We keep getting asked for a plain dead centre for Morse 4 machines: the fixed kind, no bearing, that carries the end of a shaft on a lathe or cylindrical grinder. Job shops and toolrooms want it for accuracy. It'll mostly sit in the tailstock with the work turning on it in grease, up to 400 rpm, but people also put it in the headstock, where it turns with the work. The heaviest shafts weigh 1,000 kg between two centres, turn slowly, and have centre holes at least 17 mm across the mouth.

It has to fit Morse 4 sockets to DIN 228 / ISO 296: 31.267 mm at the gauge plane, 1:19.254 on the diameter, with the back end 102.5 mm behind that plane. The machines push it out from behind with a flat-ended screw or bar, 12 mm across or more. The work has 60° centre holes to DIN 332, from 1.6 mm pilots up to 12.5 mm (26.5 mm mouth). The point should stand 50 to 65 mm out from the gauge plane, and still reach 50 after 6 mm of length has gone in regrinding, which customers do themselves on ordinary wheels. Nothing outside the socket over 35 mm wide, or it blocks the tool. Point true to the shank within 0.005 mm. Keep it under 1 kg, because somebody catches it one-handed when it's knocked out. It'll see coolant and then lie in a drawer for months.

Figure on 3,000 a year at a middle price: an everyday tool, but one that people trust. We're a small workholding maker. There's no budget for forming dies, though simple holding fixtures are fine, and I don't want hand fitting on every piece.

## Design

**What the shaft does to the point**

- Half of a 1,000 kg shaft puts 4.9 kN across the point.
- On a 60° cone that weight also tries to slide the work off. Holding it takes 4.9 × tan 30° = 2.8 kN of quill thrust, so I design for 3 kN.
- A 17 mm centre hole has an 8 mm pilot. Its seat is centred about 10 mm behind the tip, where the cone is 12.5 mm across. The load acts there.
- Ordinary work is lighter but faster, so heat at the point matters more than strength.

**Design decisions**

1. **One solid piece.** A separate, replaceable point would use up some of the 0.005 mm run-out in its fit.
   - A brazed carbide point would wear longer. It loses because customers regrind on ordinary wheels, which don't suit carbide, and it adds a joint to every piece.
   - Solid steel comes to 0.75 kg, under the 1 kg limit, so there is no need to bore it out.

2. **A full cone, with no flat.** A half centre, cut away on one side, would let a tool face right up to the centre hole. In the headstock the centre turns with the work, so the missing side would pass under the load every turn. The full cone carries it from any direction.

3. **The taper alone holds it.** The slope of each side is 1/(2 × 19.254) = 0.026, well under the friction of dry steel on steel, 0.1 or more, so the shank locks itself.
   - At 3 kN of thrust the wall force is about 3/(0.1 + 0.026) = 24 kN. At a mean radius of 14.4 mm, that holds 0.1 × 24 kN × 14.4 mm = 35 N m.
   - The heavy shaft drags on the greased point with about 0.1 × 5.7 kN × 6.3 mm = 3.6 N m, so the centre stays still.
   - A draw-off nut on the nose loses: with only 4 mm of wall over the 31.6 mm head it would be about 40 mm wide, against a limit of 35. The machines already eject from behind.

4. **The point stands out 57.5 mm.** This is made up of 26.5 mm of cone, 24.6 mm of parallel head and 6.4 mm of taper outside the gauge plane.
   - Losing 6 mm to regrinding leaves 51.5 mm, above the 50 mm limit.
   - Going out to 65 mm would give more regrinds, but the lever from the load to the socket grows from 47.5 to 55 mm, and the nose would bend about half as much again.
   - The parallel head is the regrinding stock and the hand grip.
   - The 6.4 mm of spare taper lets a slightly worn socket draw the centre deeper and still meet taper.

5. **The head is 31.6 mm across.** It must exceed the largest centre hole's 26.5 mm mouth and stay under 35 mm. At 31.6 mm it meets the outer end of the taper without a shoulder, so nothing can stop against the socket before the taper seats.

6. **The tip is blunted to 1 mm.** A sharp tip would chip, and would burn in grinding. A tip wider than the smallest pilot, 1.6 mm, would lose part of that hole's seat and press its edge into the rest. At 1 mm it stands free inside the pilot.

7. **Oil-hardening tool steel O1, hardened right through to 58 to 62 HRC, except at the tail.** Case-hardened mild steel is cheaper bar, but 6 mm off the length means 6 × sin 30° = 3 mm off the flank. That would cut through a case of about 1 mm and leave a soft point. O1 hardens through this section in oil.

8. **A reduced tail takes the ejector's blows.** Behind 93.5 mm of bearing taper, a 45° step drops to a 24.5 mm tail, ending 102.5 mm behind the gauge plane.
   - The tail clears the line of the socket taper by 0.7 mm a side at its rear end, so a bruise there doesn't reach the fit. The grinding wheel also runs out over it.
   - The step has a 1 mm root radius against quench cracks, and the rear edge is rounded to 0.5 mm.
   - The tail is tempered back to about 45 HRC. As hard as the point, it could chip under a careless blow, and the splinter could hit whoever is knocking the centre out.
   - The last 11 mm of the taper stand clear of the water with the tail, so they soften in part and will wear sooner. The 82 mm ahead of them stay hard.

9. **A centre hole stays in the rear face.** It has a 4 mm pilot and an 8.5 mm mouth, and carries the piece in turning and grinding. The flat ring around it, out to 23.5 mm, takes any ejector 12 mm across or more.

**From bar to ground point**

Forging loses at 3,000 a year. The sawn bar weighs about 1.23 kg, so there is less than 0.5 kg of chips to save, and that doesn't pay for dies.

1. Saw annealed O1 bar, 34.925 mm across, to 163 mm.
2. Face the tail end and drill its centre hole.
3. Support that end on the tailstock and turn tail, taper and head. The diameters only rise towards the head, so the tool works in one direction. Leave 0.3 mm a side on taper and head for grinding.
4. Reverse the piece into a collet bored to the turned taper, with the rear face on a stop, and turn the point. The parallel head is shorter than its own diameter, too short to grip by.
5. Harden upright in oil from 810 °C and temper at 180 °C. Then stand the piece point down in water, with the last 20 mm clear, and temper the tail at 500 °C with an induction coil.
6. Lap the centre hole, then grind the shank and head.
7. Grind the point with the shank seated in a master socket. The point is then true to the surface that locates it in use, with no hand fitting.
8. Gauge, demagnetise, wash and oil. Plating is ruled out, since an uneven coat would spoil the run-out.

The product has no bought parts.

**Putting it to work**

1. Wipe off the storage oil; shank and socket must be clean and dry.
2. Push the shank home by hand.
3. Pack the work's centre hole with high-pressure grease.
4. Advance the quill until end play is gone, and for the heaviest shafts on to about 3 kN of thrust, then lock it.
5. To release, wind the quill back onto the ejector. After 3 kN of thrust this takes at least 3 × (0.1 − 0.026)/(0.1 + 0.026) = 1.8 kN.
6. Wipe off the coolant, dry the centre and oil it again before it goes in the drawer.

**Check against the brief**

| Target | Verdict |
|---|---|
| Morse 4 socket, back end at 102.5 mm | Met as drawn; 31.267 mm at the gauge plane, 1:19.254, and 102.5 mm from there to the rear face |
| Flat ejector, 12 mm or more | Met; it spans the 8.5 mm hole |
| Centre holes with 1.6 to 12.5 mm pilots | Met; 1 mm tip, and flank out to 31.6 mm |
| 1,000 kg between centres | Met; 4.9 kN × 47.5 mm = 233 N m gives 78 MPa at the socket's mouth, and the cone sees about 40 MPa in shear. In the headstock the bending reverses every turn; hardened O1 stands a few hundred MPa of that, and yields above 1,500 MPa |
| Point 50 to 65 mm out | Met, 57.5 mm |
| 50 mm after 6 mm of regrinding | Met, 51.5 mm |
| Regrinds on ordinary wheels | Met; steel, with the point hard all through |
| Under 35 mm wide | Met, 31.6 mm |
| Under 1 kg | Met, 0.75 kg |
| Run-out within 0.005 mm | To be tested; ground to 0.004 mm and gauged on every piece |
| 400 rpm in grease | To be tested |
| Coolant, then months in a drawer | To be tested; oil is the only protection |
| No forming dies, no hand fitting | Met; a collet and a master socket |
| Middle price | Not costed |

**What I accept, and what must still be tested**

- The point slides. At 2 kN of thrust in a 17 mm hole, friction is about 0.1 × 4 kN × 6.3 mm = 2.5 N m, or some 100 W at 400 rpm. If the grease fails, the point can pass its 180 °C temper and soften. This stays open until a run at 400 rpm shows the greased point staying cooler than that; if it doesn't, the point needs a steel that keeps its hardness when hot, such as high-speed steel.
- Nothing yields as the work warms and grows, so the operator must ease the quill.
- The heaviest shaft bends the nose by about 0.02 mm.
- The tempered tail hasn't been struck yet. Before release, trials must show that it bruises instead of chipping, because a splinter can hit whoever is knocking the centre out. If it still chips, it has to be tempered hotter.

design.py (build123d, millimetres) builds the pieces and their assembly, and ends with product, the parts list, where each made piece names the folder of its shop programs. Its other words: bodies: what moves as one, the first standing still; order: each copy with the way it comes from, and how far; stands: false if it is held, hung or bolted down; mounted: what a wall, door or bench holds; part_of: the larger machine; yearly: how many are made in a year; spec: the ratings, loads, sizes and flows of such a product.

FILE: design.py
"""Lathe dead centre to DIN 806: Morse taper 4, full 60 degree point, one piece of hardened tool steel."""
from math import radians, tan

from build123d import *


LENGTH = 160
HEAD_D = 31.6

# Point, for 60 degree centre holes to DIN 332
POINT_ANGLE = 60
TIP_D = 1  # blunted against chipping; it seats in centre holes from 0.8 x 1.7

# Shank: Morse 4, DIN 228 / ISO 296, without tang
GAUGE_D = 31.267
TAPER = 1 / 19.254  # on the diameter
SHANK_LENGTH = 102.5  # gauge plane to rear face

# Tail: clear of the socket, it takes the ejector
TAIL_D = 24.5
TAIL_LENGTH = 9
ROOT_RADIUS = 1
EDGE_RADIUS = 0.5

# Centre hole DIN 332-A 4 x 8.5 in the rear face, for turning and grinding
PILOT_D = 4
PILOT_DEPTH = 7.5
DRILL_ANGLE = 118
SEAT_D = 8.5
SEAT_ANGLE = 60

# Places along the axis, from the tip
HEAD_X = (HEAD_D - TIP_D) / 2 / tan(radians(POINT_ANGLE / 2))
GAUGE_X = LENGTH - SHANK_LENGTH
TAPER_X = GAUGE_X - (HEAD_D - GAUGE_D) / TAPER
STEP_X = LENGTH - TAIL_LENGTH
SMALL_D = GAUGE_D - (STEP_X - GAUGE_X) * TAPER
TAIL_X = STEP_X + (SMALL_D - TAIL_D) / 2  # the step is a 45 degree lead-in

SEAT_DEPTH = (SEAT_D - PILOT_D) / 2 / tan(radians(SEAT_ANGLE / 2))
HOLE_DEPTH = PILOT_DEPTH + PILOT_D / 2 / tan(radians(DRILL_ANGLE / 2))


def make_centre():
    """The tip lies at the origin, the axis along X."""
    with BuildPart() as centre:
        # Point, head, taper and tail
        with BuildSketch() as body:
            Polygon((0, 0), (LENGTH, 0), (LENGTH, TAIL_D / 2), (TAIL_X, TAIL_D / 2), (STEP_X, SMALL_D / 2),
                    (TAPER_X, HEAD_D / 2), (HEAD_X, HEAD_D / 2), (0, TIP_D / 2), align=None)
            fillet(body.vertices().sort_by_distance((TAIL_X, TAIL_D / 2))[0], ROOT_RADIUS)
            fillet(body.vertices().sort_by_distance((LENGTH, TAIL_D / 2))[0], EDGE_RADIUS)
        revolve(axis=Axis.X)

        # Centre hole
        with BuildSketch(Location((LENGTH, 0))):
            Polygon((0, 0), (0, SEAT_D / 2), (-SEAT_DEPTH, PILOT_D / 2), (-PILOT_DEPTH, PILOT_D / 2),
                    (-HOLE_DEPTH, 0), align=None)
        revolve(axis=Axis.X, mode=Mode.SUBTRACT)
    return centre.part


AXIS_Z = HEAD_D / 2

if __name__ == "__main__":
    assembly = Compound(children=[
        Location((0, 0, AXIS_Z)) * make_centre(),  # Centre-1
    ])

# Half of a 1,000 kg workpiece and the quill's thrust bear on top of the cone, in a centre hole 17 or more across
WORK_WEIGHT = 4900
THRUST = 3000
LOAD_X = 10
LOAD_AT = [LOAD_X, 0, AXIS_Z + TIP_D / 2 + LOAD_X * tan(radians(POINT_ANGLE / 2))]

product = {
    "name": "Dead centre, Morse taper 4",
    "yearly": 3000,
    "part_of": "lathe",
    "stands": False,
    "mounted": ["Centre-1"],  # wedged in the Morse socket of the quill or spindle
    "pieces": {"Centre": {"folder": "centre", "material": "tool steel O1", "finish": "ground steel"}},
    "bodies": {"centre": ["Centre-1"]},
    "order": [{"put": ["Centre-1"]}],
    "spec": {
        "size": [LENGTH, HEAD_D, HEAD_D],
        "grams": 750,
        "mates": [["Centre-1", "MT4 shank", [GAUGE_X, 0, AXIS_Z], [-1, 0, 0]],
                  ["Centre-1", "60 degree point DIN 806"]],
        "loads": [{"on": "Centre-1", "newtons": WORK_WEIGHT, "way": [0, 0, -1], "at": LOAD_AT},
                  {"on": "Centre-1", "newtons": THRUST, "way": [1, 0, 0], "at": LOAD_AT}],
    },
}
